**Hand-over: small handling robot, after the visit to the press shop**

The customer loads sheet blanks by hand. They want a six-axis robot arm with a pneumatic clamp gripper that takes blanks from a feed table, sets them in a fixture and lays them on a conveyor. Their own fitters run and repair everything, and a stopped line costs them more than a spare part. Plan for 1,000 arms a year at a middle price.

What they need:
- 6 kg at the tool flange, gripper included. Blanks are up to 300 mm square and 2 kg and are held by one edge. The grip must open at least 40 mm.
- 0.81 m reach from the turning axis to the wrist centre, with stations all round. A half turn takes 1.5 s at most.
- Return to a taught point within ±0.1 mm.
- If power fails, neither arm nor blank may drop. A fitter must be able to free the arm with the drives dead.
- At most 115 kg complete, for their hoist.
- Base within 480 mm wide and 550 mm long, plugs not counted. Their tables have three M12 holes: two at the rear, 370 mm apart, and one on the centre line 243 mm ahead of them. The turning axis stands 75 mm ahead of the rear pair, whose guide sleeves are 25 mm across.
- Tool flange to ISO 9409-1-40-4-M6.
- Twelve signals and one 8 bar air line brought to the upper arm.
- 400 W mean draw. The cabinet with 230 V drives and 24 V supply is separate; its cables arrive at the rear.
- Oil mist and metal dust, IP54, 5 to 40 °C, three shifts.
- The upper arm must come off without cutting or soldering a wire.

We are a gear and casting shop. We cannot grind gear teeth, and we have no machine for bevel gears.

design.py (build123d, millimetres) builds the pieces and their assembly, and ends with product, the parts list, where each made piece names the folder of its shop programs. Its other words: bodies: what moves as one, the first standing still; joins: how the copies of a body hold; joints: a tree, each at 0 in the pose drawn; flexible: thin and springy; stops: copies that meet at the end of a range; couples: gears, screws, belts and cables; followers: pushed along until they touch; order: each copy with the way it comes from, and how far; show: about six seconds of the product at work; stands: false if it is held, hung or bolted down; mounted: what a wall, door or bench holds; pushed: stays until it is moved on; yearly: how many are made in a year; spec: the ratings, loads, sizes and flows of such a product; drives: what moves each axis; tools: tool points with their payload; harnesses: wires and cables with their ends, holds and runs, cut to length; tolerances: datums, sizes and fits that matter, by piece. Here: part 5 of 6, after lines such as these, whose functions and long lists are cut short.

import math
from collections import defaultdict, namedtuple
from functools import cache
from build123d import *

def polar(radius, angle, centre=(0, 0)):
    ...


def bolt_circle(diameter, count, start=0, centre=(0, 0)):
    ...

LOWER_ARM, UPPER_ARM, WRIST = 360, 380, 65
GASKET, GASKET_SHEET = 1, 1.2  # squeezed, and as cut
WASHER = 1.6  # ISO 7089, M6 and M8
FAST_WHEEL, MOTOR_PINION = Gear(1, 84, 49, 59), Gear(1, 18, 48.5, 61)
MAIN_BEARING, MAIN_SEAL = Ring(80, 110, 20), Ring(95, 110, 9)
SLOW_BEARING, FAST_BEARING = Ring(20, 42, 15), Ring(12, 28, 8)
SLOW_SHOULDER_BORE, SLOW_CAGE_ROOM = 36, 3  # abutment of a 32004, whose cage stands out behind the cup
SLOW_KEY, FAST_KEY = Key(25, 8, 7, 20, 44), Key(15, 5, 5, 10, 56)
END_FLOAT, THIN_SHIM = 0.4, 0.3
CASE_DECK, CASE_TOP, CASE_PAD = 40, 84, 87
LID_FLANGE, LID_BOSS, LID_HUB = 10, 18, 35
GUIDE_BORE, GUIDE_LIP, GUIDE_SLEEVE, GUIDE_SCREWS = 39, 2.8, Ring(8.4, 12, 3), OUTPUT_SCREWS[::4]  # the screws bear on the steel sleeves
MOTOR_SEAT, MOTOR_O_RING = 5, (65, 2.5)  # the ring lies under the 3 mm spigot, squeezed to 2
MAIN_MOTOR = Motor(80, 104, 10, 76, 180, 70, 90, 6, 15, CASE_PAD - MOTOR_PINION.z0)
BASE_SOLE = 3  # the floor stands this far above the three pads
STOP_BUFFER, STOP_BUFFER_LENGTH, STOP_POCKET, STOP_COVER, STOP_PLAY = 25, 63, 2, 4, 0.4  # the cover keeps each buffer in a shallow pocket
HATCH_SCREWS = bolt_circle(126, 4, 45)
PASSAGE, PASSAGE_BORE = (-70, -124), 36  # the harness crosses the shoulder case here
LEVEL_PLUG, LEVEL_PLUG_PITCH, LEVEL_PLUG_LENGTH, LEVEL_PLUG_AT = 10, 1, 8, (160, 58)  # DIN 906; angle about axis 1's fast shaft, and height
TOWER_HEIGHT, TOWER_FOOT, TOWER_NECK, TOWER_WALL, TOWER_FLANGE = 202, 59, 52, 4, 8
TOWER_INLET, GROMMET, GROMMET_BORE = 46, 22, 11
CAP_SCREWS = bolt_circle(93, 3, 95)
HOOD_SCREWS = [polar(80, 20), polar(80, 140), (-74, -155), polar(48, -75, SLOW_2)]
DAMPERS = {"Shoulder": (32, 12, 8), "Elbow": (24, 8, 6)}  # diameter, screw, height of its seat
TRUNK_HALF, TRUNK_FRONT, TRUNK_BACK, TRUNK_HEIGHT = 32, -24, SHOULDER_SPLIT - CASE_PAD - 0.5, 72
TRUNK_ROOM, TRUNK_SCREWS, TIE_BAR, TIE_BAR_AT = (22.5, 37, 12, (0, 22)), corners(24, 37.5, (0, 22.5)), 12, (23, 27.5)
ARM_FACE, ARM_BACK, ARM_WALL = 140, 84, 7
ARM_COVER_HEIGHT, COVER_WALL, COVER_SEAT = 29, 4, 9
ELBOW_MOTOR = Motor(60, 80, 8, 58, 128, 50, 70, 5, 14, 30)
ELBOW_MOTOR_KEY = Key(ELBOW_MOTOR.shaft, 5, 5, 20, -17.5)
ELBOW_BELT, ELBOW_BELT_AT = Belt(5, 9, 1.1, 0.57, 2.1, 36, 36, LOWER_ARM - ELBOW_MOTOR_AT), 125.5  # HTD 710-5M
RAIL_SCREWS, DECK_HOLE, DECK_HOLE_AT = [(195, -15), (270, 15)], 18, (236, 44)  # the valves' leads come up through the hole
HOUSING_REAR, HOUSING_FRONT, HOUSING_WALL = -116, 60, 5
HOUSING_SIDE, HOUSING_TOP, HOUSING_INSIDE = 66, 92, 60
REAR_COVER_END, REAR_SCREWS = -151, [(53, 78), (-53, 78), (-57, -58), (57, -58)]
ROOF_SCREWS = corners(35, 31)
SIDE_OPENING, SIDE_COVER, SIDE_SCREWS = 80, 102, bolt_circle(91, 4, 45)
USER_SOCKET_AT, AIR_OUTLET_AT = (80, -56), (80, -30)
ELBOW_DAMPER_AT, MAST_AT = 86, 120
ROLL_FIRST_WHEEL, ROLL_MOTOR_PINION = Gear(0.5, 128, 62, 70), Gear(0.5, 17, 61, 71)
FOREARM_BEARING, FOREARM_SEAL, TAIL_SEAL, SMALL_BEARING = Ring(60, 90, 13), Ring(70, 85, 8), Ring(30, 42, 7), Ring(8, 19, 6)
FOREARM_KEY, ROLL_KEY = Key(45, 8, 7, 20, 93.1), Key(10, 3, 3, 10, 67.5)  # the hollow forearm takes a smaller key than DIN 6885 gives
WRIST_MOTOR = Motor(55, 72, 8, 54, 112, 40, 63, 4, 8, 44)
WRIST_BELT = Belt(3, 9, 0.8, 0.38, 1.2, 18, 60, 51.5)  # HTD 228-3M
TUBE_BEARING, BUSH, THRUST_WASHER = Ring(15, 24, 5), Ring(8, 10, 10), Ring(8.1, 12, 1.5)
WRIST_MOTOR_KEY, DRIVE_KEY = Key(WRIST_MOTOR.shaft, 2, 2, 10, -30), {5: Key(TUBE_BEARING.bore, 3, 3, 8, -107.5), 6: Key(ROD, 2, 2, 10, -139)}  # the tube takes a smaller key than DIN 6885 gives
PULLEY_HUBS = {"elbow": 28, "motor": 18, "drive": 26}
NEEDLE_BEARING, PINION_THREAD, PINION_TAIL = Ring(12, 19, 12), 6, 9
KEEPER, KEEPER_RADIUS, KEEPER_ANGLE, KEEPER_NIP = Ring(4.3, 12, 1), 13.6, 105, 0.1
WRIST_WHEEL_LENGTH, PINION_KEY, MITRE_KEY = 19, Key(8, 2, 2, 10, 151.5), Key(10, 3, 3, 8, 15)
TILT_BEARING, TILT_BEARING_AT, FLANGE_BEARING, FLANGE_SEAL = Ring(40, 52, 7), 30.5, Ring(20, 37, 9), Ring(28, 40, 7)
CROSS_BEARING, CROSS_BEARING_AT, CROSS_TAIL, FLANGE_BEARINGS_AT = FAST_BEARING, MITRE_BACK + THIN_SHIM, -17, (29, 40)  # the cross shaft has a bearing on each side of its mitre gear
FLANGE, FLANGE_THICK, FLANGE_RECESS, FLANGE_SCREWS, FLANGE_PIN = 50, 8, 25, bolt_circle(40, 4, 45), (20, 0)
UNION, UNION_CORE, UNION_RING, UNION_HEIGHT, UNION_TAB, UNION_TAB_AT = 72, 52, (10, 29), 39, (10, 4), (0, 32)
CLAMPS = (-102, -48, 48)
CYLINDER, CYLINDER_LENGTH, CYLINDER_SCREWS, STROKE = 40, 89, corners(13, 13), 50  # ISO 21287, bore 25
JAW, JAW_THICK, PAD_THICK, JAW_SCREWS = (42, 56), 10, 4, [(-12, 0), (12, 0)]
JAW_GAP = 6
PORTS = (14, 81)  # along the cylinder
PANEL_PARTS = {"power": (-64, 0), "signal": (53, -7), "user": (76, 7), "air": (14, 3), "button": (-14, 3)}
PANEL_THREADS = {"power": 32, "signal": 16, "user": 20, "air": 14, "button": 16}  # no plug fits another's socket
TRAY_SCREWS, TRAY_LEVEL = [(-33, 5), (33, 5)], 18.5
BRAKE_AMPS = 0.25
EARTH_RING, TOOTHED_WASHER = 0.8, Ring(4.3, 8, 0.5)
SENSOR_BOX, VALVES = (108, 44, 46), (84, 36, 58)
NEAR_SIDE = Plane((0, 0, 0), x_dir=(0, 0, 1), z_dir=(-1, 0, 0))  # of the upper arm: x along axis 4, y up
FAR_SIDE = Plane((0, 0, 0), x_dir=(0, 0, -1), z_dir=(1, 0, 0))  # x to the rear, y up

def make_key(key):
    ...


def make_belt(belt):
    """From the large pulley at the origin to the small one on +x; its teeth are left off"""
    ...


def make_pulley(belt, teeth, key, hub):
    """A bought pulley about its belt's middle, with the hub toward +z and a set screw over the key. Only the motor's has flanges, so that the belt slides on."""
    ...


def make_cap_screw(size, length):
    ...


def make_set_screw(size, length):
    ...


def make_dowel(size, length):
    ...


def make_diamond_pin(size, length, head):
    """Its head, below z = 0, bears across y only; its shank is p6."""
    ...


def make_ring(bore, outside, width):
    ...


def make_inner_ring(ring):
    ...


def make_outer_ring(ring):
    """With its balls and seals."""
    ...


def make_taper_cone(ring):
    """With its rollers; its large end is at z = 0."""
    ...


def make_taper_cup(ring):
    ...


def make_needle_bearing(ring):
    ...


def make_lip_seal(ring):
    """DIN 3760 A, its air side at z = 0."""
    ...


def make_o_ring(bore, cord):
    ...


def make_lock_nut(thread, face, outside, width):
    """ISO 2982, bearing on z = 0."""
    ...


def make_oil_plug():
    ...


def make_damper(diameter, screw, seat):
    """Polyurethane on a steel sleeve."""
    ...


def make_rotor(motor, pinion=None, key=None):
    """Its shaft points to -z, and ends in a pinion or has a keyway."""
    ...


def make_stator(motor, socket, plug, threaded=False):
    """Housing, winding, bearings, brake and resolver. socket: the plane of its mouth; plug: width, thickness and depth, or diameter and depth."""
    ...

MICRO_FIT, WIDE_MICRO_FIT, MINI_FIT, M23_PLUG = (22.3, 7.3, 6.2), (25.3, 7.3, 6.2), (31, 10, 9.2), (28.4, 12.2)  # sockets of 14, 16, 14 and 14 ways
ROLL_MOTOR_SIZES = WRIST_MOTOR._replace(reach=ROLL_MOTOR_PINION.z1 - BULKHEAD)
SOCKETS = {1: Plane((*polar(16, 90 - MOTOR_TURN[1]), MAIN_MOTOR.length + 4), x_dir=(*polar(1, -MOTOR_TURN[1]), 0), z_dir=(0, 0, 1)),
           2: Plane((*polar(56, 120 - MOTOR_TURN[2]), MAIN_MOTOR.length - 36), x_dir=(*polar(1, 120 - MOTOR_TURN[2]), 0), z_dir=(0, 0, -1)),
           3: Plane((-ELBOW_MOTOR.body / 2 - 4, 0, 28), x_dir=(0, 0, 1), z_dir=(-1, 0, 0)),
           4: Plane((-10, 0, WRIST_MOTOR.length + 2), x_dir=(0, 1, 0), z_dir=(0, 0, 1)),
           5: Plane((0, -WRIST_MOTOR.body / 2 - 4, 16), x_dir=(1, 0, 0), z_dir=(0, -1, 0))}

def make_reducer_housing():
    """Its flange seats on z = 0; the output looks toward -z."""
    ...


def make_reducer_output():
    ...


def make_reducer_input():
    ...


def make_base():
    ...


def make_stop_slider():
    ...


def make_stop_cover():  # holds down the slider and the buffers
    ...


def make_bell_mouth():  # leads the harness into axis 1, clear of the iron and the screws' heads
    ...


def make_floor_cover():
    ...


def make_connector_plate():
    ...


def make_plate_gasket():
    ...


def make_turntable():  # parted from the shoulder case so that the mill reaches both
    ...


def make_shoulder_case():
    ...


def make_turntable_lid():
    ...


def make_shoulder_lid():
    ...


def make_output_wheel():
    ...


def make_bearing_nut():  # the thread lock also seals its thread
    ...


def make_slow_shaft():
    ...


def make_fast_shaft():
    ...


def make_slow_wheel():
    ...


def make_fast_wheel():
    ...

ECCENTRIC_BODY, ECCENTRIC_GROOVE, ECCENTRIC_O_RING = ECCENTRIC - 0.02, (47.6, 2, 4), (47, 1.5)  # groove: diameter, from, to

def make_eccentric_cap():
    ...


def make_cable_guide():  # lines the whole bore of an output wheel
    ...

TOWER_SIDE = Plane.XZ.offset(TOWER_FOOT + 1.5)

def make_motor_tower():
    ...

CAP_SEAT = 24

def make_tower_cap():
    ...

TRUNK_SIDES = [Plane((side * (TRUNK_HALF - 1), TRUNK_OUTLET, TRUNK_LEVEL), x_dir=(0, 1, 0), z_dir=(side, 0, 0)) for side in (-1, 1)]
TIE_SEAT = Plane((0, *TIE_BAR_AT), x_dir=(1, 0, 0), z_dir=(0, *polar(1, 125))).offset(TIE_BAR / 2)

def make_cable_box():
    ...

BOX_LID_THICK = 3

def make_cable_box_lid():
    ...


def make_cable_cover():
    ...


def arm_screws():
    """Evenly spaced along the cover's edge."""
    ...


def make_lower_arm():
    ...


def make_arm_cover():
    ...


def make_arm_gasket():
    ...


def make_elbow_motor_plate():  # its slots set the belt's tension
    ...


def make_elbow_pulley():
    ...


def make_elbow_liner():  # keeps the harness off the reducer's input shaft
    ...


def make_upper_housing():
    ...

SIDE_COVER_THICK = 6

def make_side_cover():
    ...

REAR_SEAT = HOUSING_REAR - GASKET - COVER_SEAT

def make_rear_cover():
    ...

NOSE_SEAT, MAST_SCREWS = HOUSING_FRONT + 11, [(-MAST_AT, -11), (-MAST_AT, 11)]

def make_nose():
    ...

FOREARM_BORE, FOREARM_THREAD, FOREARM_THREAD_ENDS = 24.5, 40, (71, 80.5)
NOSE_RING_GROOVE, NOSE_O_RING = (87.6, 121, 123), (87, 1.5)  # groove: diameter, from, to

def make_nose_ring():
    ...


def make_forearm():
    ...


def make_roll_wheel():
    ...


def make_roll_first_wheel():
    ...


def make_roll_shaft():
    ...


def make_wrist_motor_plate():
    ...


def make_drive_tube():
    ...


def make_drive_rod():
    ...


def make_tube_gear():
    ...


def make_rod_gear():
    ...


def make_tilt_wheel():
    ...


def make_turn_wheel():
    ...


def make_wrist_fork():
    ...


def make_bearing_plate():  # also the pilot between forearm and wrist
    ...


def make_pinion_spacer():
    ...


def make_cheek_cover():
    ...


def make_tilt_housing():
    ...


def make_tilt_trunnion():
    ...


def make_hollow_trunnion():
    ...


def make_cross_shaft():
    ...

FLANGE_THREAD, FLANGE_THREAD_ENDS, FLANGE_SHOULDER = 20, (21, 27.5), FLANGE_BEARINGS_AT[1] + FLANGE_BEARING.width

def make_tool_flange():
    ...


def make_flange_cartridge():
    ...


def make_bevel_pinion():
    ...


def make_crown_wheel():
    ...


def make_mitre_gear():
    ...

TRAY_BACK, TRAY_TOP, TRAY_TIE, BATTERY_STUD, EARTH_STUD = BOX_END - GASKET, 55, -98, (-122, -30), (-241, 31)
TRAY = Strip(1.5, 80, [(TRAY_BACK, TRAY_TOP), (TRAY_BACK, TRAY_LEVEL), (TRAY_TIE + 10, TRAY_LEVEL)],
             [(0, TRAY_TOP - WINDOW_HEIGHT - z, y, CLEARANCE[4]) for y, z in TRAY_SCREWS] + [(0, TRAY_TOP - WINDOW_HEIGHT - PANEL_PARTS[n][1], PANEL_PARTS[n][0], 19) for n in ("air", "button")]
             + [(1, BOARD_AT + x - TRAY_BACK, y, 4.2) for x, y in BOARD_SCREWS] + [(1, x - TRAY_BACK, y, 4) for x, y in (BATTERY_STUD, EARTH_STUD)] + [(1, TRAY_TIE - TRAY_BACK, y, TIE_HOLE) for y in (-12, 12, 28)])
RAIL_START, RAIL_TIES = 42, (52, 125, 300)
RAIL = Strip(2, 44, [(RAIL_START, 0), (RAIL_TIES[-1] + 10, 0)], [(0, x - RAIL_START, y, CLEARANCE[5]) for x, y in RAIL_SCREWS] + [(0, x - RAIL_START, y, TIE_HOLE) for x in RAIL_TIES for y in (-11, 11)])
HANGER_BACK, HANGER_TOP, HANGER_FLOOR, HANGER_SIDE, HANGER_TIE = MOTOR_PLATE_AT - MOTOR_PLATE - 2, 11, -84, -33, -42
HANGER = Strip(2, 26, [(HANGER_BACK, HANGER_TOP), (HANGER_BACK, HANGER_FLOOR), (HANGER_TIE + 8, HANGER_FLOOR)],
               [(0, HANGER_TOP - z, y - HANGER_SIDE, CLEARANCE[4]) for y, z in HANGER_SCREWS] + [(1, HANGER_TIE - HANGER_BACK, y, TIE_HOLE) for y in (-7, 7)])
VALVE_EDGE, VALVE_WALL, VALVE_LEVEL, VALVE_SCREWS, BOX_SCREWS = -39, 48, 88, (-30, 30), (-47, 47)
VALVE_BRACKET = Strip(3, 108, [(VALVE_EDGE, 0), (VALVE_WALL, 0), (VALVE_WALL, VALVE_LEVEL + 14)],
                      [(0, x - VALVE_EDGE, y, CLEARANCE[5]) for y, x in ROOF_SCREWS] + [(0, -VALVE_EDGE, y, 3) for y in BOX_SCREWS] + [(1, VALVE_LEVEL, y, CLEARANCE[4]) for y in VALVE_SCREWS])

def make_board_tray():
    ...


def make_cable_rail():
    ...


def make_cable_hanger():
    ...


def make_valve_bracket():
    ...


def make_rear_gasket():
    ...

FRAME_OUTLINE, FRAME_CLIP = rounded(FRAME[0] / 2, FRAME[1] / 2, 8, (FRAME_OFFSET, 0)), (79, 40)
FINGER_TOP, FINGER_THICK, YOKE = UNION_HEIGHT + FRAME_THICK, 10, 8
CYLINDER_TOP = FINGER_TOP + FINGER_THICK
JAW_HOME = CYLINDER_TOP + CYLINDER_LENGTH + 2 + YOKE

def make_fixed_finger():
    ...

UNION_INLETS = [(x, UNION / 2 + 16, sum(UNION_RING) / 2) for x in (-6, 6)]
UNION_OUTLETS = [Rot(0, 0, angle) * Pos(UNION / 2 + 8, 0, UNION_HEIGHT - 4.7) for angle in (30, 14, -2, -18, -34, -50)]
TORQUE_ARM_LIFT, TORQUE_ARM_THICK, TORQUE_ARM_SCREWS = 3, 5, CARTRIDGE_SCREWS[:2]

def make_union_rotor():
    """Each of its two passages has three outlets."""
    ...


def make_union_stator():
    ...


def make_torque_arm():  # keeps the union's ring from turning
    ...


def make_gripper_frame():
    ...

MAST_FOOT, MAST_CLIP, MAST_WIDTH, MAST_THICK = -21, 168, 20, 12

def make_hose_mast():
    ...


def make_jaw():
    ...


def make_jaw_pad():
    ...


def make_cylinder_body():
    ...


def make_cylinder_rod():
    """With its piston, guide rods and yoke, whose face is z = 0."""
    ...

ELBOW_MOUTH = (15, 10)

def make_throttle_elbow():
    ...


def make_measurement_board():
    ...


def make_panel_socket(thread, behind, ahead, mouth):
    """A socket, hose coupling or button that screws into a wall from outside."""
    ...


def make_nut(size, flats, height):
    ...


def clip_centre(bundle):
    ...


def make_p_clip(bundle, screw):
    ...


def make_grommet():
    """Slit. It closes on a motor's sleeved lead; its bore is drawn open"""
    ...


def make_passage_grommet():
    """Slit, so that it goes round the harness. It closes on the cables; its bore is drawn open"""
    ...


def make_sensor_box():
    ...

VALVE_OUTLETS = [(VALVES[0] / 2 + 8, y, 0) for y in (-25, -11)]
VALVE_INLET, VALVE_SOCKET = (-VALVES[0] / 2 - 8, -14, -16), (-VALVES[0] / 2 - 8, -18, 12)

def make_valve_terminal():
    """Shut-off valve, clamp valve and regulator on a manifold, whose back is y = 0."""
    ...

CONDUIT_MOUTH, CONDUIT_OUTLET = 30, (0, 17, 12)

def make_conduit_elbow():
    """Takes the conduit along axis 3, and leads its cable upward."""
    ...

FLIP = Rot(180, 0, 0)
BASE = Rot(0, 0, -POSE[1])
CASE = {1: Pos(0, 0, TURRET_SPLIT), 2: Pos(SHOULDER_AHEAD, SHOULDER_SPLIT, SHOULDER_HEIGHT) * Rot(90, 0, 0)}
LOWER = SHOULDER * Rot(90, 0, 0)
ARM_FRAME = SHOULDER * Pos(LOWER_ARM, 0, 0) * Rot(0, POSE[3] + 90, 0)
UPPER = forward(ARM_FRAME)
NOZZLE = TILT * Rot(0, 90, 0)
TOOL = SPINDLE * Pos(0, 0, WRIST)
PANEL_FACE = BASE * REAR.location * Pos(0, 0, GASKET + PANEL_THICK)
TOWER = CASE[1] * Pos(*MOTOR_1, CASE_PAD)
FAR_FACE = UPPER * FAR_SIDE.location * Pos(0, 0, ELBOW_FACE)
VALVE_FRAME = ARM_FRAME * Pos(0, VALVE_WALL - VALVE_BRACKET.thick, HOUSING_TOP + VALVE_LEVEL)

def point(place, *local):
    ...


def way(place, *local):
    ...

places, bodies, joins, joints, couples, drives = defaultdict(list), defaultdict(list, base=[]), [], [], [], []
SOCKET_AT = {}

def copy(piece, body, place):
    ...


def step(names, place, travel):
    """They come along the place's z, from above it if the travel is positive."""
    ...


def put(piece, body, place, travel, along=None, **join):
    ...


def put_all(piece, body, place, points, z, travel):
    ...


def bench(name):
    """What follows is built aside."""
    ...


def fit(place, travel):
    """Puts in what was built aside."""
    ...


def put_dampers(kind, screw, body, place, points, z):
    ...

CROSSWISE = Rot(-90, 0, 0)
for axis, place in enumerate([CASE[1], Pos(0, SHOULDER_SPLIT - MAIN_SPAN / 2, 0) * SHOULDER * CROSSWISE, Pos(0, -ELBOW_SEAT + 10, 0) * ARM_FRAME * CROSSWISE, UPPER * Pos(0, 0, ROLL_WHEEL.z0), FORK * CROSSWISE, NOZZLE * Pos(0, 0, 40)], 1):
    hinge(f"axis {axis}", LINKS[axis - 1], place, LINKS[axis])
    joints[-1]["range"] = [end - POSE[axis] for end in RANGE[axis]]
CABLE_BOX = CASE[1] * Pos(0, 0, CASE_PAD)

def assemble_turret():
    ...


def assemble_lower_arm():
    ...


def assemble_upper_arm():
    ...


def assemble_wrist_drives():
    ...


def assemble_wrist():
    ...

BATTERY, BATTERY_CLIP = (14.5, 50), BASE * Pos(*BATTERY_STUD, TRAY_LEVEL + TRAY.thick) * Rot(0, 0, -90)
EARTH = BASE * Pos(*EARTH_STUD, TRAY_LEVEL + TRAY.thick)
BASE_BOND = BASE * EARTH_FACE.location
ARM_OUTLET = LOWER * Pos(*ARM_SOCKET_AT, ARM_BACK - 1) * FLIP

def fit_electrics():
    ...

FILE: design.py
def close_covers():
    put("Floor cover", "base", BASE * Pos(0, 0, BASE_SOLE + 0.5), -20)
    put_all("Button screw", "base", BASE, HATCH_SCREWS, BASE_SOLE + 0.5, -20)
    put("Grommet", "turret", TOWER * TOWER_SIDE.location * Pos(0, TOWER_INLET), 15, snap="Motor tower-1")
    for side in TRUNK_SIDES:
        put("Grommet", "turret", CABLE_BOX * side.location, 12, snap="Cable box-1")
    put("Passage grommet", "turret", CASE[2] * Pos(*PASSAGE, CASE_PAD), 22, press="Shoulder case-1")
    put("Cable box lid", "turret", CABLE_BOX * Pos(0, 0, TRUNK_HEIGHT), 20)
    put_all("Button screw", "turret", CABLE_BOX, TRUNK_SCREWS, TRUNK_HEIGHT + BOX_LID_THICK, 15)
    put("Tower cap", "turret", TOWER * Pos(0, 0, TOWER_HEIGHT), 50)
    put_all("Screw M4x30", "turret", TOWER, CAP_SCREWS, TOWER_HEIGHT + CAP_SEAT, 50)
    put("Cable cover", "turret", CASE[2] * Pos(0, 0, -LID_BOSS) * FLIP, 80)
    put_all("Screw M5x16", "turret", CASE[2], HOOD_SCREWS, -LID_BOSS - TOWER_FLANGE, -30)
    put("Arm gasket", "lower arm", LOWER * Pos(0, 0, ARM_FACE), 40)
    put("Arm cover", "lower arm", LOWER * Pos(0, 0, ARM_FACE + GASKET), 40)
    put_all("Screw M5x20", "lower arm", LOWER, arm_screws(), ARM_FACE + GASKET + COVER_SEAT, 50)
    put("Rear gasket", "upper arm", UPPER * Pos(0, 0, HOUSING_REAR - GASKET), -45)
    put("Rear cover", "upper arm", UPPER, -45)
    put_all("Screw M5x20", "upper arm", UPPER, REAR_SCREWS, REAR_SEAT, -50)
    put("Side cover", "upper arm", FAR_FACE, 20)
    put_all("Screw M4x14", "upper arm", FAR_FACE, SIDE_SCREWS, SIDE_COVER_THICK, 25)
    put_dampers("Elbow", "Screw M8x20, thread lock", "upper arm", UPPER * NEAR_SIDE.location, [(ELBOW_DAMPER_AT, 0)], HOUSING_SIDE + 1)


HOSE = 14
MAST_PLACE = UPPER * FAR_SIDE.location * Pos(-MAST_AT, 0, HOUSING_SIDE + 1) * Rot(0, 0, 90)
HOSE_CLIPS = [MAST_PLACE * Pos(MAST_CLIP, 0, 0) * FLIP, TOOL * Pos(*FRAME_CLIP, FINGER_TOP) * Rot(0, 0, 90)]
UNION_AT = NOZZLE * Pos(0, 0, WRIST)
PORT_AT = [TOOL * Pos(x, CYLINDER / 2, CYLINDER_TOP + z) * Rot(-90, 0, turn) for x in CLAMPS for z, turn in zip(PORTS, (0, 40) if x < 0 else (170, 100))]


def fit_gripper():
    roof = ARM_FRAME * Pos(0, 0, HOUSING_TOP)
    put("Valve bracket", "upper arm", roof * Rot(0, 0, 90), 30)
    put_all("Screw M5x10, thread lock", "upper arm", roof, ROOF_SCREWS, VALVE_BRACKET.thick, 30)
    put("Sensor box", "upper arm", roof * Pos(0, 0, VALVE_BRACKET.thick), 120)
    put_all("Screw M3x20, thread lock", "upper arm", roof, [(x, 0) for x in BOX_SCREWS], VALVE_BRACKET.thick + 17, 60)
    put("Valve terminal", "upper arm", VALVE_FRAME, 80)
    put_all("Screw M4x10, thread lock", "upper arm", VALVE_FRAME * CROSSWISE, [(x, 0) for x in VALVE_SCREWS], VALVE_BRACKET.thick, 20)
    put("Conduit elbow", "upper arm", FAR_FACE * Pos(0, 0, SIDE_COVER_THICK), 20)
    put("Hose mast", "upper arm", MAST_PLACE, 20)
    put_all("Screw M5x20", "upper arm", UPPER * FAR_SIDE.location, MAST_SCREWS, HOUSING_SIDE + 1 + MAST_THICK, 30)
    put("Flange pin", "flange", TOOL * Pos(*FLANGE_PIN), 20, press="Air union rotor-1")
    step([copy("Air union rotor", "flange", TOOL), copy("Air union stator", "tilt", UNION_AT)], TOOL, 30)
    bench("gripper")
    put("Gripper frame", "flange", TOOL * Pos(0, 0, FINGER_TOP) * FLIP, -30)
    for k, x in enumerate(CLAMPS, 1):
        unit, body = TOOL * Pos(x, 0), f"jaw {k}"
        yoke = unit * Pos(0, 0, JAW_HOME + STROKE - JAW_GAP)
        finger = put("Fixed finger", "flange", unit * Rot(0, 0, -90), 30)
        bench(body)
        cylinder = [copy("Clamp cylinder body", "flange", unit * Pos(0, 0, CYLINDER_TOP) * Rot(0, 0, 180)), copy("Clamp cylinder rod", body, yoke)]
        step(cylinder, unit, 30)
        jaw = put("Jaw", body, yoke, 20)
        put_all("Screw M5x10, thread lock", body, yoke, JAW_SCREWS, JAW_THICK - 6, 25)
        put("Jaw pad", body, yoke * Pos(0, 0, JAW_THICK), 20, glue=jaw)
        fit(unit * CROSSWISE, 80)
        put_all("Cylinder screw, thread lock", "flange", unit, CYLINDER_SCREWS, UNION_HEIGHT + 0.2, -30)
        for port in PORT_AT[2 * k - 2:2 * k]:
            put("Throttle elbow", "flange", port, 15)
        joints.append({"name": body, "type": "slide", "on": "flange", "moves": body, "at": point(unit, 0, 0, JAW_HOME - 20), "axis": way(unit), "range": [JAW_GAP - STROKE, JAW_GAP]})
        drives.append({"joint": body, "by": cylinder, "rated": 245, "peak": 290, "speed": 250})
    fit(TOOL, 40)
    put_all("Washer M6", "flange", TOOL, FLANGE_SCREWS, FINGER_TOP, 40)
    put_all("Screw M6x55", "flange", TOOL, FLANGE_SCREWS, FINGER_TOP + WASHER, 70)
    for body, place in zip(("upper arm", "flange"), HOSE_CLIPS):
        put("Hose clip", body, place, 10)
        put_all("Screw M5x10, thread lock", body, place, [(0, 0)], 2, 14)


assemble_turret()
assemble_lower_arm()
assemble_upper_arm()
assemble_wrist_drives()
assemble_wrist()
fit_electrics()
close_covers()
fit_gripper()


# ================================================================ wiring
# The drives, their fuses, the contactors and the stop circuit are in the cabinet, which is left out.
# A stop opens the motor contactors and the brake contactor, and the spring brakes close.
# The power socket carries nothing but motor phases and earth.
#   Motors 1 and 2   230 V, 4.4 A, 13 A peak    cabinet drives > power socket > AWG20
#   Motor 3          230 V, 2.5 A, 7.5 A peak   cabinet drive > power socket > AWG22
#   Motors 4 to 6    230 V, 1.5 A, 4.5 A peak   cabinet drives > power socket > AWG22
#   +24V             1.7 A                      cabinet supply, 2 A fuse > signal socket > board J1; 5 V, 3.3 V and the backup are on the board
#   Brakes           24 V, 6 x 0.25 A           brake contactor, 2 A fuse > signal socket > J1, or release button (J7) > J5 > AWG26; a diode and a 33 V suppressor on the board let them close fast
#   Earth                                       one core to each motor's frame, which bonds its link, one to the base and one to the tray and connector plate
#   Resolvers        1.3 V, 10 kHz, 20 mA peak  J3, J4 > screened pairs, read by difference amplifiers; RS-422 from J6 > signal socket
#   Screens                                     each pair's drain wire runs through every plug, and is grounded at J3 or J4 only
#   User lines       24 V, 0.5 A; air 8 bar     user inlet and air coupling > upper arm > sensor box and valves
#   Clamps           6 bar, 290 N each          valves > two hoses > air union on the flange > six tubes; the three jaws move together
MOTOR_WIRE = {axis: ("AWG20", 4.4) if axis < 3 else ("AWG22", 2.5 if axis == 3 else 1.5) for axis in range(1, 7)}
PHASES = (("U", "brown"), ("V", "black"), ("W", "grey"), ("PE", "green-yellow"))
COLOURS = ("white", "brown", "green", "yellow", "grey", "pink", "blue", "red", "black", "violet", "grey-pink", "red-blue")
USER_LINES, VALVE_LINES = [f"USER{k}" for k in range(1, 13)], ["VALVE1", "VALVE2", "VALVE3", "VALVE_0V"]
ON_THE_BENCH = "Brake release button-1"  # the connector plate is wired before it goes into the base
AHEAD, LEFT, UP, BACK, DOWN = (1, 0, 0), (0, 1, 0), (0, 0, 1), (-1, 0, 0), (0, 0, -1)
# Only motors 5 and 6 have like plugs within reach of each other, and the branch of 5 is too short for 6.
# Motor 2 lies in the open and has a sealed hybrid plug: 630 V, 28 A contacts for phases and earth, signal contacts for brake and resolver.
MOTOR_PLUGS = {1: "Mini-Fit 2x7", 2: "M23 14", 3: "Micro-Fit 2x7", 4: "Micro-Fit 2x8", 5: "Micro-Fit 2x7", 6: "Micro-Fit 2x7"}
COLUMNS = {"power plug": 9, **{f"motor {axis}": int(plug[-1]) for axis, plug in MOTOR_PLUGS.items() if "Fit" in plug}}


def end(on, by, place, at=(0, 0, 0), out=UP, **more):
    return {"on": on, "by": by, "at": point(place, *at), "out": way(place, *out), **more}


def behind_panel(on, name, depth, by="solder"):
    return end(on, by, PANEL_FACE, (*PANEL_PARTS[name], -depth), DOWN, after=ON_THE_BENCH)


def pin_field(place, count, pitch):
    """The contacts of a round socket, ring by ring."""
    contacts = bolt_circle(1.4 * pitch, 4) + bolt_circle(3.4 * pitch, 10) + bolt_circle(5.4 * pitch, 16)
    return {str(k): point(place, x, y, 0) for k, (x, y) in enumerate(contacts[:count], 1)}


def tie(on, place, at, along, **more):
    return {"tie": on, "at": point(place, *at), "along": way(place, *along), **more}


def breakout(place, at, along):
    return {"at": point(place, *at), "along": way(place, *along)}


def via(place, *points):
    return [point(place, *p) for p in points]


def cable(kind, diameter, start, finish, nets, first=1, last=1, amps=0.1):
    return {"kind": kind, "d": diameter, "from": start, "to": finish, "cores": [[net, str(first + k), str(last + k), COLOURS[k], amps] for k, net in enumerate(nets)]}


def cavity(contact, columns):
    """In a housing of two rows the contacts go column by column, so that earth, brake and screen stand between the phases and the signals."""
    return (contact + 1) // 2 + columns * (1 - contact % 2) if columns else contact


def pins(name, first, count):
    return [f"{name}.{cavity(first + k, COLUMNS.get(name))}" for k in range(count)]


def motor_pins(axis, parting=False):
    """Of the phases, the earth and the brake."""
    return pins("power plug", 4 * axis - 15, 4) + pins("power plug", 2 * axis + 5, 2) if parting else pins(f"motor {axis}", 1, 6)


def resolver_pins(axis, name=None):
    """Of the three pairs, of the signals' screens and of the excitation's: at the motor, or in a housing that three resolvers share."""
    if not name:
        return pins(f"motor {axis}", 9, 6) + pins(f"motor {axis}", 7, 2)
    pairs, screens = pins(name, 1 + (axis - 1) % 3 * 6, 6), pins(name, 19 + (axis - 1) % 3, 4)
    return pairs + [screens[0], screens[3] if name == "resolver plug" else pairs[1]]


def motor_wires(axis, starts, finishes):
    size, amps = MOTOR_WIRE[axis]
    cores = [(phase if phase == "PE" else f"{phase}{axis}", f"{size} {colour} PTFE flex 600 V", 0 if phase == "PE" else amps) for phase, colour in PHASES]
    cores += [(net, f"AWG26 {colour} PTFE flex", BRAKE_AMPS) for net, colour in (("BRAKE", "red"), ("GND", "blue"))]
    return [[net, start, finish, *wire] for (net, *wire), start, finish in zip(cores, starts, finishes)]


def resolver_pairs(axis, starts, finishes):
    (start, *_), first = zip(*[pin.split(".") for pin in starts])
    (finish, *_), last = zip(*[pin.split(".") for pin in finishes])
    pairs = ([f"EXC{1 + axis // 4}", "GND"], [f"SIN{axis}", f"SIN{axis}_RTN"], [f"COS{axis}", f"COS{axis}_RTN"])
    return [{"kind": "2x0.08 screened PTFE robot cable", "d": 1.9, "from": start, "to": finish,
             "cores": [[net, first[2 * k + j], last[2 * k + j], COLOURS[j], 0.02] for j, net in enumerate(nets)] + [["GND", first[6 + (k == 0)], last[6 + (k == 0)], "bare drain", 0]]} for k, nets in enumerate(pairs)]


def lines(nets, start, finish, first=1):
    return [[net, f"{start}.{first + k}", f"{finish}.{k + 1}", f"AWG26 {COLOURS[k]} PTFE flex", 0.5] for k, net in enumerate(nets)]


def motor_ends(*axes):
    return {f"motor {axis}": end(drives[axis - 1]["by"][0], MOTOR_PLUGS[axis], SOCKET_AT[axis], row=way(SOCKET_AT[axis], *AHEAD),
                                 keyed="by the length of its branch", fitted_in_place=axis == 1) for axis in axes}


# The harness parts on the rail under the arm's cover, so that the upper arm comes off, and the elbow belt is changed, with every wire in place.
# Each of its plugs is of another family, so that none goes into another's socket.
PARTING, PARTING_LEVEL = 224, ARM_FACE + RAIL.thick + 5
PARTING_PLUGS = {"power plug": ("Micro-Fit 2x9", -20, 0), "resolver plug": ("DF11 2x12", 19, -1.5), "user plug": ("Nano-Fit 2x6", 19, 5.5), "air joiner": ("fitting", 0, 0)}  # across the rail, and above it
VALVE_PLUG = (188, 37, PARTING_LEVEL - 2)


def parting_ends(other, out):
    return {name: end("Cable rail-1", by, LOWER, (PARTING, y, PARTING_LEVEL + z), out, row=way(LOWER, *LEFT), mates=f"{other}.{name}") for name, (by, y, z) in PARTING_PLUGS.items()}


def valve_plug(other, out):
    return end("Lower arm-1", "JST SM 4", LOWER, VALVE_PLUG, out, row=way(LOWER, *LEFT), mates=other)


def rail_tie(x):
    return tie("Cable rail-1", LOWER, (x, 0, ARM_FACE + RAIL.thick + 7.5), AHEAD)


# Only loose PTFE wires, thin screened pairs and the hose cross the joints, as a jacketed cable would not bear their twist. They are tied with each axis at the middle of its range.
WIRE_SPIRAL = [(-76, -7, 27), *[(x, y, 18) for x, y in ((-62, -42), (-62, -96), (-18, -136), (50, -128), (94, -78), (104, 0), (112, 64), (88, 110), (34, 134), (-16, 114), (-20, 62))], (-8, 24, 19), (0, 0, 36), (3, -10, 66)]
HOSE_SPIRAL = [(*polar(radius, 220 + 25 * k), 20) for k, radius in enumerate((29, 36, 46, 53, 56, 58, 58, 56, 52, 44, 32, 16))] + [(4, -6, 66)]
arm_harness = {
    "name": "Arm", "after": "Conduit gland-1",
    "ends": {"power": {**behind_panel("Power socket-1", "power", 12), "pins": pin_field(PANEL_FACE * Pos(*PANEL_PARTS["power"], -12), 26, 4.4)},
             "earth": end("Stud-2", "ring M4", EARTH, out=(0.4, 0.9, 0), row=way(EARTH), after=ON_THE_BENCH),
             "base earth": end("Button screw-1", "ring M4", BASE_BOND, (0, 0, TOOTHED_WASHER.width), (-0.2, 1, 0), row=way(BASE_BOND), after="Button screw-1"),
             "user": {**behind_panel("User inlet-1", "user", 10), "pins": pin_field(PANEL_FACE * Pos(*PANEL_PARTS["user"], -10), 16, 2)}, "air": behind_panel("Air coupling-1", "air", 14, "fitting"),
             **{name: {"board": "Measurement board-1", "ref": ref, "after": ON_THE_BENCH} for name, ref in (("resolvers 1", "J3"), ("resolvers 2", "J4"), ("brakes", "J5"))},
             **motor_ends(1, 2, 3), **parting_ends("Upper arm", BACK),
             "valve plug": valve_plug("Valve tail.plug", BACK)},
    "holds": {"tray": tie("Board tray-1", BASE, (TRAY_TIE, 0, TRAY_LEVEL + TRAY.thick + 9.5), (1, 0, 0.1), after=ON_THE_BENCH),
              "hose": tie("Board tray-1", BASE, (TRAY_TIE, 20, TRAY_LEVEL + TRAY.thick + 4), AHEAD, after=ON_THE_BENCH),
              "box": tie("Cable box-1", CABLE_BOX * TIE_SEAT.location, (0, 0, 8), LEFT), "rail 1": rail_tie(RAIL_TIES[0]), "rail 2": rail_tie(RAIL_TIES[1])},
    "runs": [["power", 190, *via(BASE, (-200, 56, 42), (-150, 32, 44)), "tray"],
             ["power", 50, *via(BASE, (-236, 58, 28)), "earth"],
             ["power", 220, *via(BASE, (-215, 70, 50), (-160, 66, 44), (-138, 80, 40), (-165, 92, 46), (-212, 84, 54)), "base earth"],
             ["user", 195, *via(BASE, (-205, -66, 46), (-150, -28, 44)), "tray"],
             ["air", 172, *via(BASE, (-205, -4, 46), (-150, 10, 42)), "hose"],
             ["resolvers 1", 48, "tray"], ["resolvers 2", 49, "tray"], ["brakes", 110, *via(BASE, (-165, 10, 49)), "tray"],
             # A braided spiral under the pedestal, with the hose free inside its turn, spreads the twist of axis 1 over nearly a metre, and lets the connector plate come out with the board and the cell.
             {"cover": "braid", "via": ["tray", 940, *via(BASE, *WIRE_SPIRAL), [-6, -6, 150], [0, -4, 190], "box"]},
             ["hose", 560, *via(BASE, *HOSE_SPIRAL), [0, -6, 150], [0, -4, 190], "box"],
             {"cover": "sleeve", "via": ["box", 390, [-12, 33, 227], [-36, 36, 228], [-60, 30, 228], [-84, 26, 226], *via(TOWER, (0, -72, TOWER_INLET), (0, -46, 70), (0, -44, 174), (0, -14, 220)), "motor 1"]},
             {"cover": "sleeve", "via": ["box", 155, [12, 33, 227], [36, 36, 228], [84, 26, 232], "motor 2"]},
             ["box", 750, [0, 45, 228], *via(CASE[2], (*PASSAGE, 0), (-58, -103, -55), (-30, -54, -70), (-4, -8, -62), (3, 5, -20)), *via(LOWER, (0, 0, -60), (-12, 0, 60), (0, 0, 130)), "rail 1"],
             ["rail 1", 185, *via(LOWER, (78, 20, 152), (62, 40, 140), (34, 32, 105), (28, 12, 80)), "motor 3"],
             ["rail 1", 74, "rail 2"], *[["rail 2", 102, name] for name in PARTING_PLUGS],
             ["rail 2", 70, *via(LOWER, (152, 20, 149)), "valve plug"]],
    "wires": [wire for axis in MOTOR_WIRE for wire in motor_wires(axis, pins("power", 4 * axis - 3, 4) + pins("brakes", 2 * axis - 1, 2), motor_pins(axis, axis > 3))]
             + [["PE", f"power.{pin}", f"{name}.1", "AWG18 green-yellow PTFE flex 600 V", 0] for pin, name in ((25, "earth"), (26, "base earth"))]
             + lines(USER_LINES, "user", "user plug") + lines(VALVE_LINES, "user", "valve plug", 13),
    "cables": [pair for axis in MOTOR_WIRE for pair in resolver_pairs(axis, resolver_pins(axis, f"resolvers {1 + axis // 4}"), resolver_pins(axis, "resolver plug" * (axis > 3)))]
              + [{"kind": "blue PU hose", "d": 6, "from": "air", "to": "air joiner"}],
}

upper_harness = {
    "name": "Upper arm", "after": "Conduit gland-1",
    "ends": {**parting_ends("Arm", AHEAD), **motor_ends(4, 5, 6),
             "user out": end("User socket-1", "lead", FAR_FACE, (*USER_SOCKET_AT, -10), DOWN, pins=pin_field(FAR_FACE * Pos(*USER_SOCKET_AT, -10), 12, 2)),
             "air out": end("Air coupling-2", "fitting", FAR_FACE, (*AIR_OUTLET_AT, -14), DOWN)},
    "holds": {"rail 3": rail_tie(RAIL_TIES[2]), "hanger": tie("Cable hanger-1", ARM_FRAME, (HANGER_TIE, HANGER_SIDE, HANGER_FLOOR + HANGER.thick + 7), BACK)},
    "runs": [*[[name, 76, "rail 3"] for name in PARTING_PLUGS],
             ["rail 3", 455, *via(LOWER, (332, 22, 152), (368, 46, 151), (404, 22, 151), (402, -18, 152), (374, -22, 152), (LOWER_ARM, -2, 128), (LOWER_ARM, 0, 70)), *via(UPPER, (-32, -14, 10), (-24, -48, 18), (-30, -72, -8)), "hanger"],
             ["hanger", 110, *via(UPPER, (-24, -74, -84), (-6, -64, -102)), "motor 4"],
             ["hanger", 100, *via(UPPER, (-36, -62, -74), (-32, -30, -79)), "motor 5"],
             ["hanger", 135, *via(UPPER, (-24, -60, -74), (0, -28, -79), (22, -16, -78)), "motor 6"],
             ["hanger", 130, *via(UPPER, (-18, -78, -80), (16, -74, -86)), "user out"],
             ["hanger", 140, *via(UPPER, (-26, -62, -80), (6, -38, -90)), "air out"]],
    "wires": [wire for axis in (4, 5, 6) for wire in motor_wires(axis, motor_pins(axis, True), motor_pins(axis))] + lines(USER_LINES, "user plug", "user out"),
    "cables": [pair for axis in (4, 5, 6) for pair in resolver_pairs(axis, resolver_pins(axis, "resolver plug"), resolver_pins(axis))] + [{"kind": "blue PU hose", "d": 6, "from": "air joiner", "to": "air out"}],
}
upper_harness["ends"]["user plug"]["fitted_in_place"] = True  # the socket's crimped leads go through its thread first
valve_tail = {
    "name": "Valve tail", "after": "Conduit gland-1",
    "ends": {"gland": end("Conduit gland-1", "lead", ARM_OUTLET, (0, 0, -10), DOWN), "plug": valve_plug("Arm.valve plug", AHEAD)},
    "runs": [["gland", 165, *via(LOWER, (180, 12, 104), (222, 40, 108), (*DECK_HOLE_AT, 135), (226, 41, 149)), "plug"]],
    "wires": lines(VALVE_LINES, "gland", "plug"),
}
panel_harness = {
    "name": "Panel", "after": ON_THE_BENCH,
    "ends": {"signal": {**behind_panel("Signal socket-1", "signal", 10), "pins": pin_field(PANEL_FACE * Pos(*PANEL_PARTS["signal"], -10), 8, 2)},
             "link": {"board": "Measurement board-1", "ref": "J6"}, "supply": {"board": "Measurement board-1", "ref": "J1"}},
    "runs": [{"via": ["signal", 80, *via(BASE, (-236, -44, 42), (-222, -26, 52)), "link"], "cover": "twisted"}, ["signal", 125, *via(BASE, (-240, -46, 44), (-236, -15, 54), (-228, 12, 55)), "supply"]],
    "wires": [[net, f"signal.{k + 1}", f"link.{k + 1}", f"AWG26 {COLOURS[k]} PTFE", 0.05] for k, net in enumerate(("SDO_P", "SDO_N", "SDI_N", "SDI_P", "GND"))]
             + [[net, f"signal.{k + 6}", f"supply.{k + 1}", f"AWG22 {colour} PTFE", 1.7] for k, (net, colour) in enumerate((("+24V", "red"), ("GND", "blue"), ("BRAKE_IN", "orange")))],
}
button_harness = {
    "name": "Brake release", "after": ON_THE_BENCH,
    "ends": {"button": behind_panel("Brake release button-1", "button", 18), "board": {"board": "Measurement board-1", "ref": "J7"}},
    "runs": [["button", 55, *via(BASE, (-226, 9, 52)), "board"]],
    "wires": [["BRAKE", "button.1", "board.1", "AWG22 orange PTFE", 1.5], ["+24V", "button.2", "board.2", "AWG22 red PTFE", 1.5]],
}
cell_harness = {
    "name": "Backup cell", "after": "Nut-1",
    "ends": {"cell": end("Battery-1", "lead", places["Battery"][0], (0, 0, 0), DOWN), "board": {"board": "Measurement board-1", "ref": "J2"}},
    "runs": [["cell", 60, *via(BASE, (-158, -44, 36), (-162, -35, 49)), "board"]],
    "wires": [["CELL", "cell.1", "board.1", "AWG26 red", 0.01], ["GND", "cell.2", "board.2", "AWG26 black", 0.01]],
}
valve_harness = {
    "name": "Valve conduit",
    "ends": {"arm": end("Conduit gland-1", "lead", ARM_OUTLET, (0, 0, 18)), "elbow": end("Conduit elbow-1", "lead", places["Conduit elbow"][0], (0, 0, CONDUIT_MOUTH))},
    "runs": [{"via": ["arm", 600, *via(LOWER, (142, 45, 25), (112, 108, -10), (135, 126, -60), (185, 110, -125), (280, 55, -185), (350, 8, -160)), "elbow"], "cover": "grey conduit 10"}],
    "cables": [cable("4x0.25 robot cable", 4.4, "arm", "elbow", VALVE_LINES)],
}
valve_lead = {
    "name": "Valve lead",
    "ends": {"elbow": end("Conduit elbow-1", "lead", places["Conduit elbow"][0], CONDUIT_OUTLET, LEFT), "valves": end("Valve terminal-1", "lead", VALVE_FRAME, VALVE_SOCKET, BACK)},
    "runs": [["elbow", 240, *via(ARM_FRAME, (-20, 80, 90), (-80, 50, 165)), "valves"]],
    "cables": [cable("4x0.25 cable", 4.4, "elbow", "valves", VALVE_LINES)],
}
sensor_lead = {
    "name": "Sensor lead",
    "ends": {"arm": end("User socket-1", "M12 17", FAR_FACE, (*USER_SOCKET_AT, 18), exit=way(FAR_FACE, 0.6, 0.8, 0)), "box": end("Sensor box-1", "lead", places["Sensor box"][0], (-SENSOR_BOX[0] / 2, 8, 26), BACK)},
    "runs": [["arm", 270, *via(ARM_FRAME, (-120, 96, 30), (-108, 50, 110)), "box"]],
    "cables": [cable("12x0.08 screened cable", 5.3, "arm", "box", USER_LINES, amps=0.5)],
}
air_feed = {
    "name": "Air feed",
    "ends": {"arm": end("Air coupling-2", "fitting", FAR_FACE, (*AIR_OUTLET_AT, 14)), "valves": end("Valve terminal-1", "fitting", VALVE_FRAME, VALVE_INLET, BACK)},
    "runs": [["arm", 280, *via(ARM_FRAME, (-76, 118, 10), (-84, 80, 110), (-88, 44, 155)), "valves"]],
    "cables": [{"kind": "blue PU hose", "d": 6, "from": "arm", "to": "valves"}],
}
wrist_hose = {
    "name": "Wrist hose",
    "ends": {**{f"valve {k}": end("Valve terminal-1", "fitting", VALVE_FRAME, at, AHEAD) for k, at in enumerate(VALVE_OUTLETS, 1)},
             **{f"inlet {k}": end("Air union stator-1", "fitting", UNION_AT, at, LEFT) for k, at in enumerate(UNION_INLETS, 1)}},
    "holds": {"mast": {"by": "Hose clip-1", **breakout(HOSE_CLIPS[0], clip_centre(HOSE), LEFT)}, "wrist": breakout(UNION_AT, (0, 88, UNION_INLETS[0][2]), (0, -1, 0))},
    "runs": [["valve 1", 85, "mast"], ["valve 2", 80, "mast"],
             {"via": ["mast", 625, *via(ARM_FRAME, (208, 66, 178), (298, 80, 165), (365, 105, 105), (390, 135, 20), (380, 130, -60)), "wrist"], "cover": "violet spiral"},
             ["wrist", 37, "inlet 1"], ["wrist", 37, "inlet 2"]],
    "cables": [{"kind": f"{colour} PU hose", "d": 6, "from": f"valve {k}", "to": f"inlet {k}"} for k, colour in enumerate(("black", "blue"), 1)],
}
TUBE_COLOURS, TUBE_LOOPS, TUBE_TAILS = ("black", "blue", "yellow", "black", "blue", "black"), (120, 142, 162, 182, 202, 228), (185, 210, 130, 160, 125, 130)
gripper_tubes = {
    "name": "Gripper tubes",
    "ends": {**{f"outlet {k}": end("Air union rotor-1", "fitting", TOOL * place, out=AHEAD) for k, place in enumerate(UNION_OUTLETS, 1)},
             **{f"port {k}": end(f"Throttle elbow-{k}", "fitting", place, (ELBOW_MOUTH[0], 0, ELBOW_MOUTH[1]), AHEAD) for k, place in enumerate(PORT_AT, 1)}},
    "holds": {"frame": {"by": "Hose clip-2", **breakout(HOSE_CLIPS[1], clip_centre(HOSE), LEFT)}, "loop": breakout(HOSE_CLIPS[1] * Pos(0, -18), clip_centre(HOSE), LEFT)},
    "runs": [{"via": ["loop", 18, "frame"], "cover": "spiral"}]
            + [[f"outlet {k}", TUBE_LOOPS[k - 1], point(TOOL * place, 22, 0, -2), *via(TOOL, (98, 26 - 11 * k, 31), (120 + 3 * k, 42 - 6 * k, 42), (114, 55, 54)), "loop"] for k, place in enumerate(UNION_OUTLETS, 1)]
            + [["frame", TUBE_TAILS[k - 1], point(place, 36, 0, 18 + 3 * (6 - k)), f"port {k}"] for k, place in enumerate(PORT_AT, 1)],
    "cables": [{"kind": f"{colour} PU hose", "d": 4, "from": f"outlet {k}", "to": f"port {k}"} for k, colour in enumerate(TUBE_COLOURS, 1)],
}
harnesses = [cell_harness, panel_harness, button_harness, arm_harness, upper_harness, valve_tail, valve_harness, valve_lead, sensor_lead, air_feed, wrist_hose, gripper_tubes]


def copies(piece, shape):
    return [place * shape for place in places[piece]]


if __name__ == "__main__":
    assembly = Compound(children=[
        *copies("Base", make_base()),  # Base
        *copies("Floor cover", make_floor_cover()),  # Floor cover
        *copies("Stop slider", make_stop_slider()),  # Stop slider
        *copies("Stop cover", make_stop_cover()),  # Stop cover
        *copies("Bell mouth", make_bell_mouth()),  # Bell mouth
        *copies("Connector plate", make_connector_plate()),  # Connector plate
        *copies("Plate gasket", make_plate_gasket()),  # Plate gasket
        *copies("Board tray", make_board_tray()),  # Board tray
        *copies("Measurement board", make_measurement_board()),  # Measurement board
        *copies("Turntable", make_turntable()),  # Turntable
        *copies("Turntable lid", make_turntable_lid()),  # Turntable lid
        *copies("Shoulder case", make_shoulder_case()),  # Shoulder case
        *copies("Shoulder lid", make_shoulder_lid()),  # Shoulder lid
        *copies("Motor tower", make_motor_tower()),  # Motor tower
        *copies("Tower cap", make_tower_cap()),  # Tower cap
        *copies("Cable cover", make_cable_cover()),  # Cable cover
        *copies("Cable box", make_cable_box()),  # Cable box
        *copies("Cable box lid", make_cable_box_lid()),  # Cable box lid
        *copies("Lower arm", make_lower_arm()),  # Lower arm
        *copies("Arm cover", make_arm_cover()),  # Arm cover
        *copies("Upper housing", make_upper_housing()),  # Upper housing
        *copies("Rear cover", make_rear_cover()),  # Rear cover
        *copies("Nose", make_nose()),  # Nose
        *copies("Nose ring", make_nose_ring()),  # Nose ring
        *copies("Wrist fork", make_wrist_fork()),  # Wrist fork
        *copies("Output wheel", make_output_wheel()),  # Output wheel
        *copies("Bearing nut, thread lock", make_bearing_nut()),  # Bearing nut, thread lock
        *copies("Slow shaft", make_slow_shaft()),  # Slow shaft
        *copies("Slow wheel", make_slow_wheel()),  # Slow wheel
        *copies("Fast shaft", make_fast_shaft()),  # Fast shaft
        *copies("Fast wheel", make_fast_wheel()),  # Fast wheel
        *copies("Eccentric cap", make_eccentric_cap()),  # Eccentric cap
        *copies("Roll wheel", make_roll_wheel()),  # Roll wheel
        *copies("Roll shaft", make_roll_shaft()),  # Roll shaft
        *copies("Roll first wheel", make_roll_first_wheel()),  # Roll first wheel
        *copies("Tube gear", make_tube_gear()),  # Tube gear
        *copies("Rod gear", make_rod_gear()),  # Rod gear
        *copies("Tilt wheel", make_tilt_wheel()),  # Tilt wheel
        *copies("Turn wheel", make_turn_wheel()),  # Turn wheel
        *copies("Cable guide", make_cable_guide()),  # Cable guide
        *copies("Elbow liner", make_elbow_liner()),  # Elbow liner
        *copies("Cable rail", make_cable_rail()),  # Cable rail
        *copies("Cable hanger", make_cable_hanger()),  # Cable hanger
        *copies("Elbow motor plate", make_elbow_motor_plate()),  # Elbow motor plate
        *copies("Arm gasket", make_arm_gasket()),  # Arm gasket
        *copies("Rear gasket", make_rear_gasket()),  # Rear gasket
        *copies("Side cover", make_side_cover()),  # Side cover
        *copies("Cheek cover", make_cheek_cover()),  # Cheek cover
        *copies("Forearm", make_forearm()),  # Forearm
        *copies("Elbow pulley", make_elbow_pulley()),  # Elbow pulley
        *copies("Wrist motor plate", make_wrist_motor_plate()),  # Wrist motor plate
        *copies("Bearing plate", make_bearing_plate()),  # Bearing plate
        *copies("Torque arm", make_torque_arm()),  # Torque arm
        *copies("Gripper frame", make_gripper_frame()),  # Gripper frame
        *copies("Jaw", make_jaw()),  # Jaw
        *copies("Hose mast", make_hose_mast()),  # Hose mast
        *copies("Drive tube", make_drive_tube()),  # Drive tube
        *copies("Drive rod", make_drive_rod()),  # Drive rod
        *copies("Pinion spacer", make_pinion_spacer()),  # Pinion spacer
        *copies("Tilt housing", make_tilt_housing()),  # Tilt housing
        *copies("Flange cartridge", make_flange_cartridge()),  # Flange cartridge
        *copies("Tilt trunnion", make_tilt_trunnion()),  # Tilt trunnion
        *copies("Hollow trunnion", make_hollow_trunnion()),  # Hollow trunnion
        *copies("Cross shaft", make_cross_shaft()),  # Cross shaft
        *copies("Tool flange", make_tool_flange()),  # Tool flange
        *copies("Valve bracket", make_valve_bracket()),  # Valve bracket
        *copies("Fixed finger", make_fixed_finger()),  # Fixed finger
        *copies("Jaw pad", make_jaw_pad()),  # Jaw pad
        *copies("Axis 1 motor stator", make_stator(MAIN_MOTOR, SOCKETS[1], MINI_FIT)),  # Axis 1 motor stator
        *copies("Axis 1 motor rotor", make_rotor(MAIN_MOTOR, MOTOR_PINION)),  # Axis 1 motor rotor
        *copies("Axis 2 motor stator", make_stator(MAIN_MOTOR, SOCKETS[2], M23_PLUG)),  # Axis 2 motor stator
        *copies("Axis 2 motor rotor", make_rotor(MAIN_MOTOR, MOTOR_PINION)),  # Axis 2 motor rotor
        *copies("Axis 3 motor stator", make_stator(ELBOW_MOTOR, SOCKETS[3], MICRO_FIT)),  # Axis 3 motor stator
        *copies("Axis 3 motor rotor", make_rotor(ELBOW_MOTOR, key=ELBOW_MOTOR_KEY)),  # Axis 3 motor rotor
        *copies("Axis 4 motor stator", make_stator(ROLL_MOTOR_SIZES, SOCKETS[4], WIDE_MICRO_FIT)),  # Axis 4 motor stator
        *copies("Axis 4 motor rotor", make_rotor(ROLL_MOTOR_SIZES, ROLL_MOTOR_PINION)),  # Axis 4 motor rotor
        *copies("Wrist motor stator", make_stator(WRIST_MOTOR, SOCKETS[5], MICRO_FIT, True)),  # Wrist motor stator
        *copies("Wrist motor rotor", make_rotor(WRIST_MOTOR, key=WRIST_MOTOR_KEY)),  # Wrist motor rotor
        *copies("Elbow reducer housing", make_reducer_housing()),  # Elbow reducer housing
        *copies("Elbow reducer output", make_reducer_output()),  # Elbow reducer output
        *copies("Elbow reducer input", make_reducer_input()),  # Elbow reducer input
        *copies("Bevel pinion", make_bevel_pinion()),  # Bevel pinion
        *copies("Crown wheel", make_crown_wheel()),  # Crown wheel
        *copies("Mitre gear", make_mitre_gear()),  # Mitre gear
        *copies("Taper bearing cone", make_taper_cone(MAIN_BEARING)),  # Taper bearing cone
        *copies("Taper bearing cup", make_taper_cup(MAIN_BEARING)),  # Taper bearing cup
        *copies("Slow bearing cone", make_taper_cone(SLOW_BEARING)),  # Slow bearing cone
        *copies("Slow bearing cup", make_taper_cup(SLOW_BEARING)),  # Slow bearing cup
        *copies("Bearing 6001 inner ring", make_inner_ring(FAST_BEARING)),  # Bearing 6001 inner ring
        *copies("Bearing 6001 outer ring", make_outer_ring(FAST_BEARING)),  # Bearing 6001 outer ring
        *copies("Bearing 698 inner ring", make_inner_ring(SMALL_BEARING)),  # Bearing 698 inner ring
        *copies("Bearing 698 outer ring", make_outer_ring(SMALL_BEARING)),  # Bearing 698 outer ring
        *copies("Needle bearing", make_needle_bearing(NEEDLE_BEARING)),  # Needle bearing
        *copies("Bearing 6802 inner ring", make_inner_ring(TUBE_BEARING)),  # Bearing 6802 inner ring
        *copies("Bearing 6802 outer ring", make_outer_ring(TUBE_BEARING)),  # Bearing 6802 outer ring
        *copies("Forearm bearing inner ring", make_inner_ring(FOREARM_BEARING)),  # Forearm bearing inner ring
        *copies("Forearm bearing outer ring", make_outer_ring(FOREARM_BEARING)),  # Forearm bearing outer ring
        *copies("Tilt bearing inner ring", make_inner_ring(TILT_BEARING)),  # Tilt bearing inner ring
        *copies("Tilt bearing outer ring", make_outer_ring(TILT_BEARING)),  # Tilt bearing outer ring
        *copies("Flange bearing inner ring", make_inner_ring(FLANGE_BEARING)),  # Flange bearing inner ring
        *copies("Flange bearing outer ring", make_outer_ring(FLANGE_BEARING)),  # Flange bearing outer ring
        *copies("Main seal", make_lip_seal(MAIN_SEAL)),  # Main seal
        *copies("Forearm seal", make_lip_seal(FOREARM_SEAL)),  # Forearm seal
        *copies("Tail seal", make_lip_seal(TAIL_SEAL)),  # Tail seal
        *copies("Flange seal", make_lip_seal(FLANGE_SEAL)),  # Flange seal
        *copies("Slow shaft shim", make_ring(SLOW_SHOULDER_BORE, SLOW_BEARING.outside - 0.1, THIN_SHIM)),  # Slow shaft shim
        *copies("Trunnion shim", make_ring(TILT_BEARING.bore + 0.1, 44, THIN_SHIM)),  # Trunnion shim
        *copies("Cross shaft shim", make_ring(CROSS_BEARING.bore + 0.1, 15, THIN_SHIM)),  # Cross shaft shim
        *copies("Mitre shim", make_ring(MITRE_KEY.shaft + 0.1, 16, THIN_SHIM)),  # Mitre shim
        *copies("Pinion shim", make_ring(SMALL_BEARING.bore + 0.1, 14, THIN_SHIM)),  # Pinion shim
        *copies("Flange spacer", make_ring(FLANGE_BEARING.bore + 0.1, 28, FLANGE_BEARINGS_AT[1] - FLANGE_BEARINGS_AT[0] - FLANGE_BEARING.width)),  # Flange spacer
        *copies("Motor O-ring", make_o_ring(*MOTOR_O_RING)),  # Motor O-ring
        *copies("Eccentric O-ring", make_o_ring(*ECCENTRIC_O_RING)),  # Eccentric O-ring
        *copies("Nose O-ring", make_o_ring(*NOSE_O_RING)),  # Nose O-ring
        *copies("Washer M8", make_ring(8.4, 16, WASHER)),  # Washer M8
        *copies("Washer M6", make_ring(6.4, 12, WASHER)),  # Washer M6
        *copies("Keeper washer", make_ring(*KEEPER)),  # Keeper washer
        *copies("Toothed washer", make_ring(*TOOTHED_WASHER)),  # Toothed washer
        *copies("Thrust washer", make_ring(*THRUST_WASHER)),  # Thrust washer
        *copies("Flange pin", make_diamond_pin(6, 16, 6)),  # Flange pin
        *copies("Bush", make_ring(BUSH.bore + 0.06, BUSH.outside, BUSH.width)),  # Bush
        *copies("Forearm nut, thread lock", make_lock_nut(FOREARM_THREAD, 50, 58, 9)),  # Forearm nut, thread lock
        *copies("Flange nut, thread lock", make_lock_nut(FLANGE_THREAD, 26, 32, 6)),  # Flange nut, thread lock
        *copies("Pinion nut, thread lock", make_nut(PINION_THREAD, 10, 5.2)),  # Pinion nut, thread lock
        *copies("Key 8x20", make_key(SLOW_KEY)),  # Key 8x20
        *copies("Key 5x20", make_key(ELBOW_MOTOR_KEY)),  # Key 5x20
        *copies("Key 5x10", make_key(FAST_KEY)),  # Key 5x10
        *copies("Key 3x10", make_key(ROLL_KEY)),  # Key 3x10
        *copies("Key 3x8", make_key(MITRE_KEY)),  # Key 3x8
        *copies("Key 2x10", make_key(PINION_KEY)),  # Key 2x10
        *copies("Elbow belt", make_belt(ELBOW_BELT)),  # Elbow belt
        *copies("Wrist belt", make_belt(WRIST_BELT)),  # Wrist belt
        *copies("Elbow motor pulley", make_pulley(ELBOW_BELT, ELBOW_BELT.small, ELBOW_MOTOR_KEY, PULLEY_HUBS["elbow"])),  # Elbow motor pulley
        *copies("Wrist motor pulley", make_pulley(WRIST_BELT, WRIST_BELT.small, WRIST_MOTOR_KEY, PULLEY_HUBS["motor"])),  # Wrist motor pulley
        *copies("Tube pulley", make_pulley(WRIST_BELT, WRIST_BELT.large, DRIVE_KEY[5], PULLEY_HUBS["drive"])),  # Tube pulley
        *copies("Rod pulley", make_pulley(WRIST_BELT, WRIST_BELT.large, DRIVE_KEY[6], PULLEY_HUBS["drive"])),  # Rod pulley
        *copies("Oil plug", make_oil_plug()),  # Oil plug
        *copies("Level plug", make_set_screw(LEVEL_PLUG, LEVEL_PLUG_LENGTH)),  # Level plug
        *copies("Shoulder damper", make_damper(*DAMPERS["Shoulder"])),  # Shoulder damper
        *copies("Elbow damper", make_damper(*DAMPERS["Elbow"])),  # Elbow damper
        *copies("Stop buffer", make_dowel(STOP_BUFFER, STOP_BUFFER_LENGTH)),  # Stop buffer
        *copies("Grommet", make_grommet()),  # Grommet
        *copies("Passage grommet", make_passage_grommet()),  # Passage grommet
        *copies("Power socket", make_panel_socket(PANEL_THREADS["power"], 12, 28, 27)),  # Power socket
        *copies("Signal socket", make_panel_socket(PANEL_THREADS["signal"], 10, 18, 13)),  # Signal socket
        *copies("User inlet", make_panel_socket(PANEL_THREADS["user"], 10, 18, 16)),  # User inlet
        *copies("User socket", make_panel_socket(PANEL_THREADS["user"], 10, 18, 16)),  # User socket
        *copies("Conduit gland", make_panel_socket(PANEL_THREADS["user"], 10, 18, 6)),  # Conduit gland
        *copies("Air coupling", make_panel_socket(PANEL_THREADS["air"], 14, 14, 6)),  # Air coupling
        *copies("Brake release button", make_panel_socket(PANEL_THREADS["button"], 18, 7, 12)),  # Brake release button
        *copies("Battery", make_dowel(*BATTERY)),  # Battery
        *copies("Battery clip", make_p_clip(BATTERY[0], 4)),  # Battery clip
        *copies("Hose clip", make_p_clip(HOSE, 5)),  # Hose clip
        *copies("Sensor box", make_sensor_box()),  # Sensor box
        *copies("Valve terminal", make_valve_terminal()),  # Valve terminal
        *copies("Conduit elbow", make_conduit_elbow()),  # Conduit elbow
        *copies("Clamp cylinder body", make_cylinder_body()),  # Clamp cylinder body
        *copies("Clamp cylinder rod", make_cylinder_rod()),  # Clamp cylinder rod
        *copies("Air union rotor", make_union_rotor()),  # Air union rotor
        *copies("Air union stator", make_union_stator()),  # Air union stator
        *copies("Guide sleeve", make_ring(*GUIDE_SLEEVE)),  # Guide sleeve
        *copies("Spacer", make_ring(3.2, 6, TORQUE_ARM_LIFT)),  # Spacer
        *copies("Throttle elbow", make_throttle_elbow()),  # Throttle elbow
        *copies("Screw M3x6", make_cap_screw(3, 6)),  # Screw M3x6
        *copies("Screw M3x8", make_cap_screw(3, 8)),  # Screw M3x8
        *copies("Screw M3x12", make_cap_screw(3, 12)),  # Screw M3x12
        *copies("Screw M3x20, thread lock", make_cap_screw(3, 20)),  # Screw M3x20, thread lock
        *copies("Screw M4x8", make_cap_screw(4, 8)),  # Screw M4x8
        *copies("Screw M4x10, thread lock", make_cap_screw(4, 10)),  # Screw M4x10, thread lock
        *copies("Screw M4x12, thread lock", make_cap_screw(4, 12)),  # Screw M4x12, thread lock
        *copies("Screw M4x14", make_cap_screw(4, 14)),  # Screw M4x14
        *copies("Screw M4x16, thread lock", make_cap_screw(4, 16)),  # Screw M4x16, thread lock
        *copies("Screw M4x20", make_cap_screw(4, 20)),  # Screw M4x20
        *copies("Screw M4x25", make_cap_screw(4, 25)),  # Screw M4x25
        *copies("Screw M4x30", make_cap_screw(4, 30)),  # Screw M4x30
        *copies("Screw M5x10, thread lock", make_cap_screw(5, 10)),  # Screw M5x10, thread lock
        *copies("Screw M5x14", make_cap_screw(5, 14)),  # Screw M5x14
        *copies("Screw M5x16", make_cap_screw(5, 16)),  # Screw M5x16
        *copies("Screw M5x20", make_cap_screw(5, 20)),  # Screw M5x20
        *copies("Screw M5x35", make_cap_screw(5, 35)),  # Screw M5x35
        *copies("Screw M6x20", make_cap_screw(6, 20)),  # Screw M6x20
        *copies("Screw M6x55", make_cap_screw(6, 55)),  # Screw M6x55
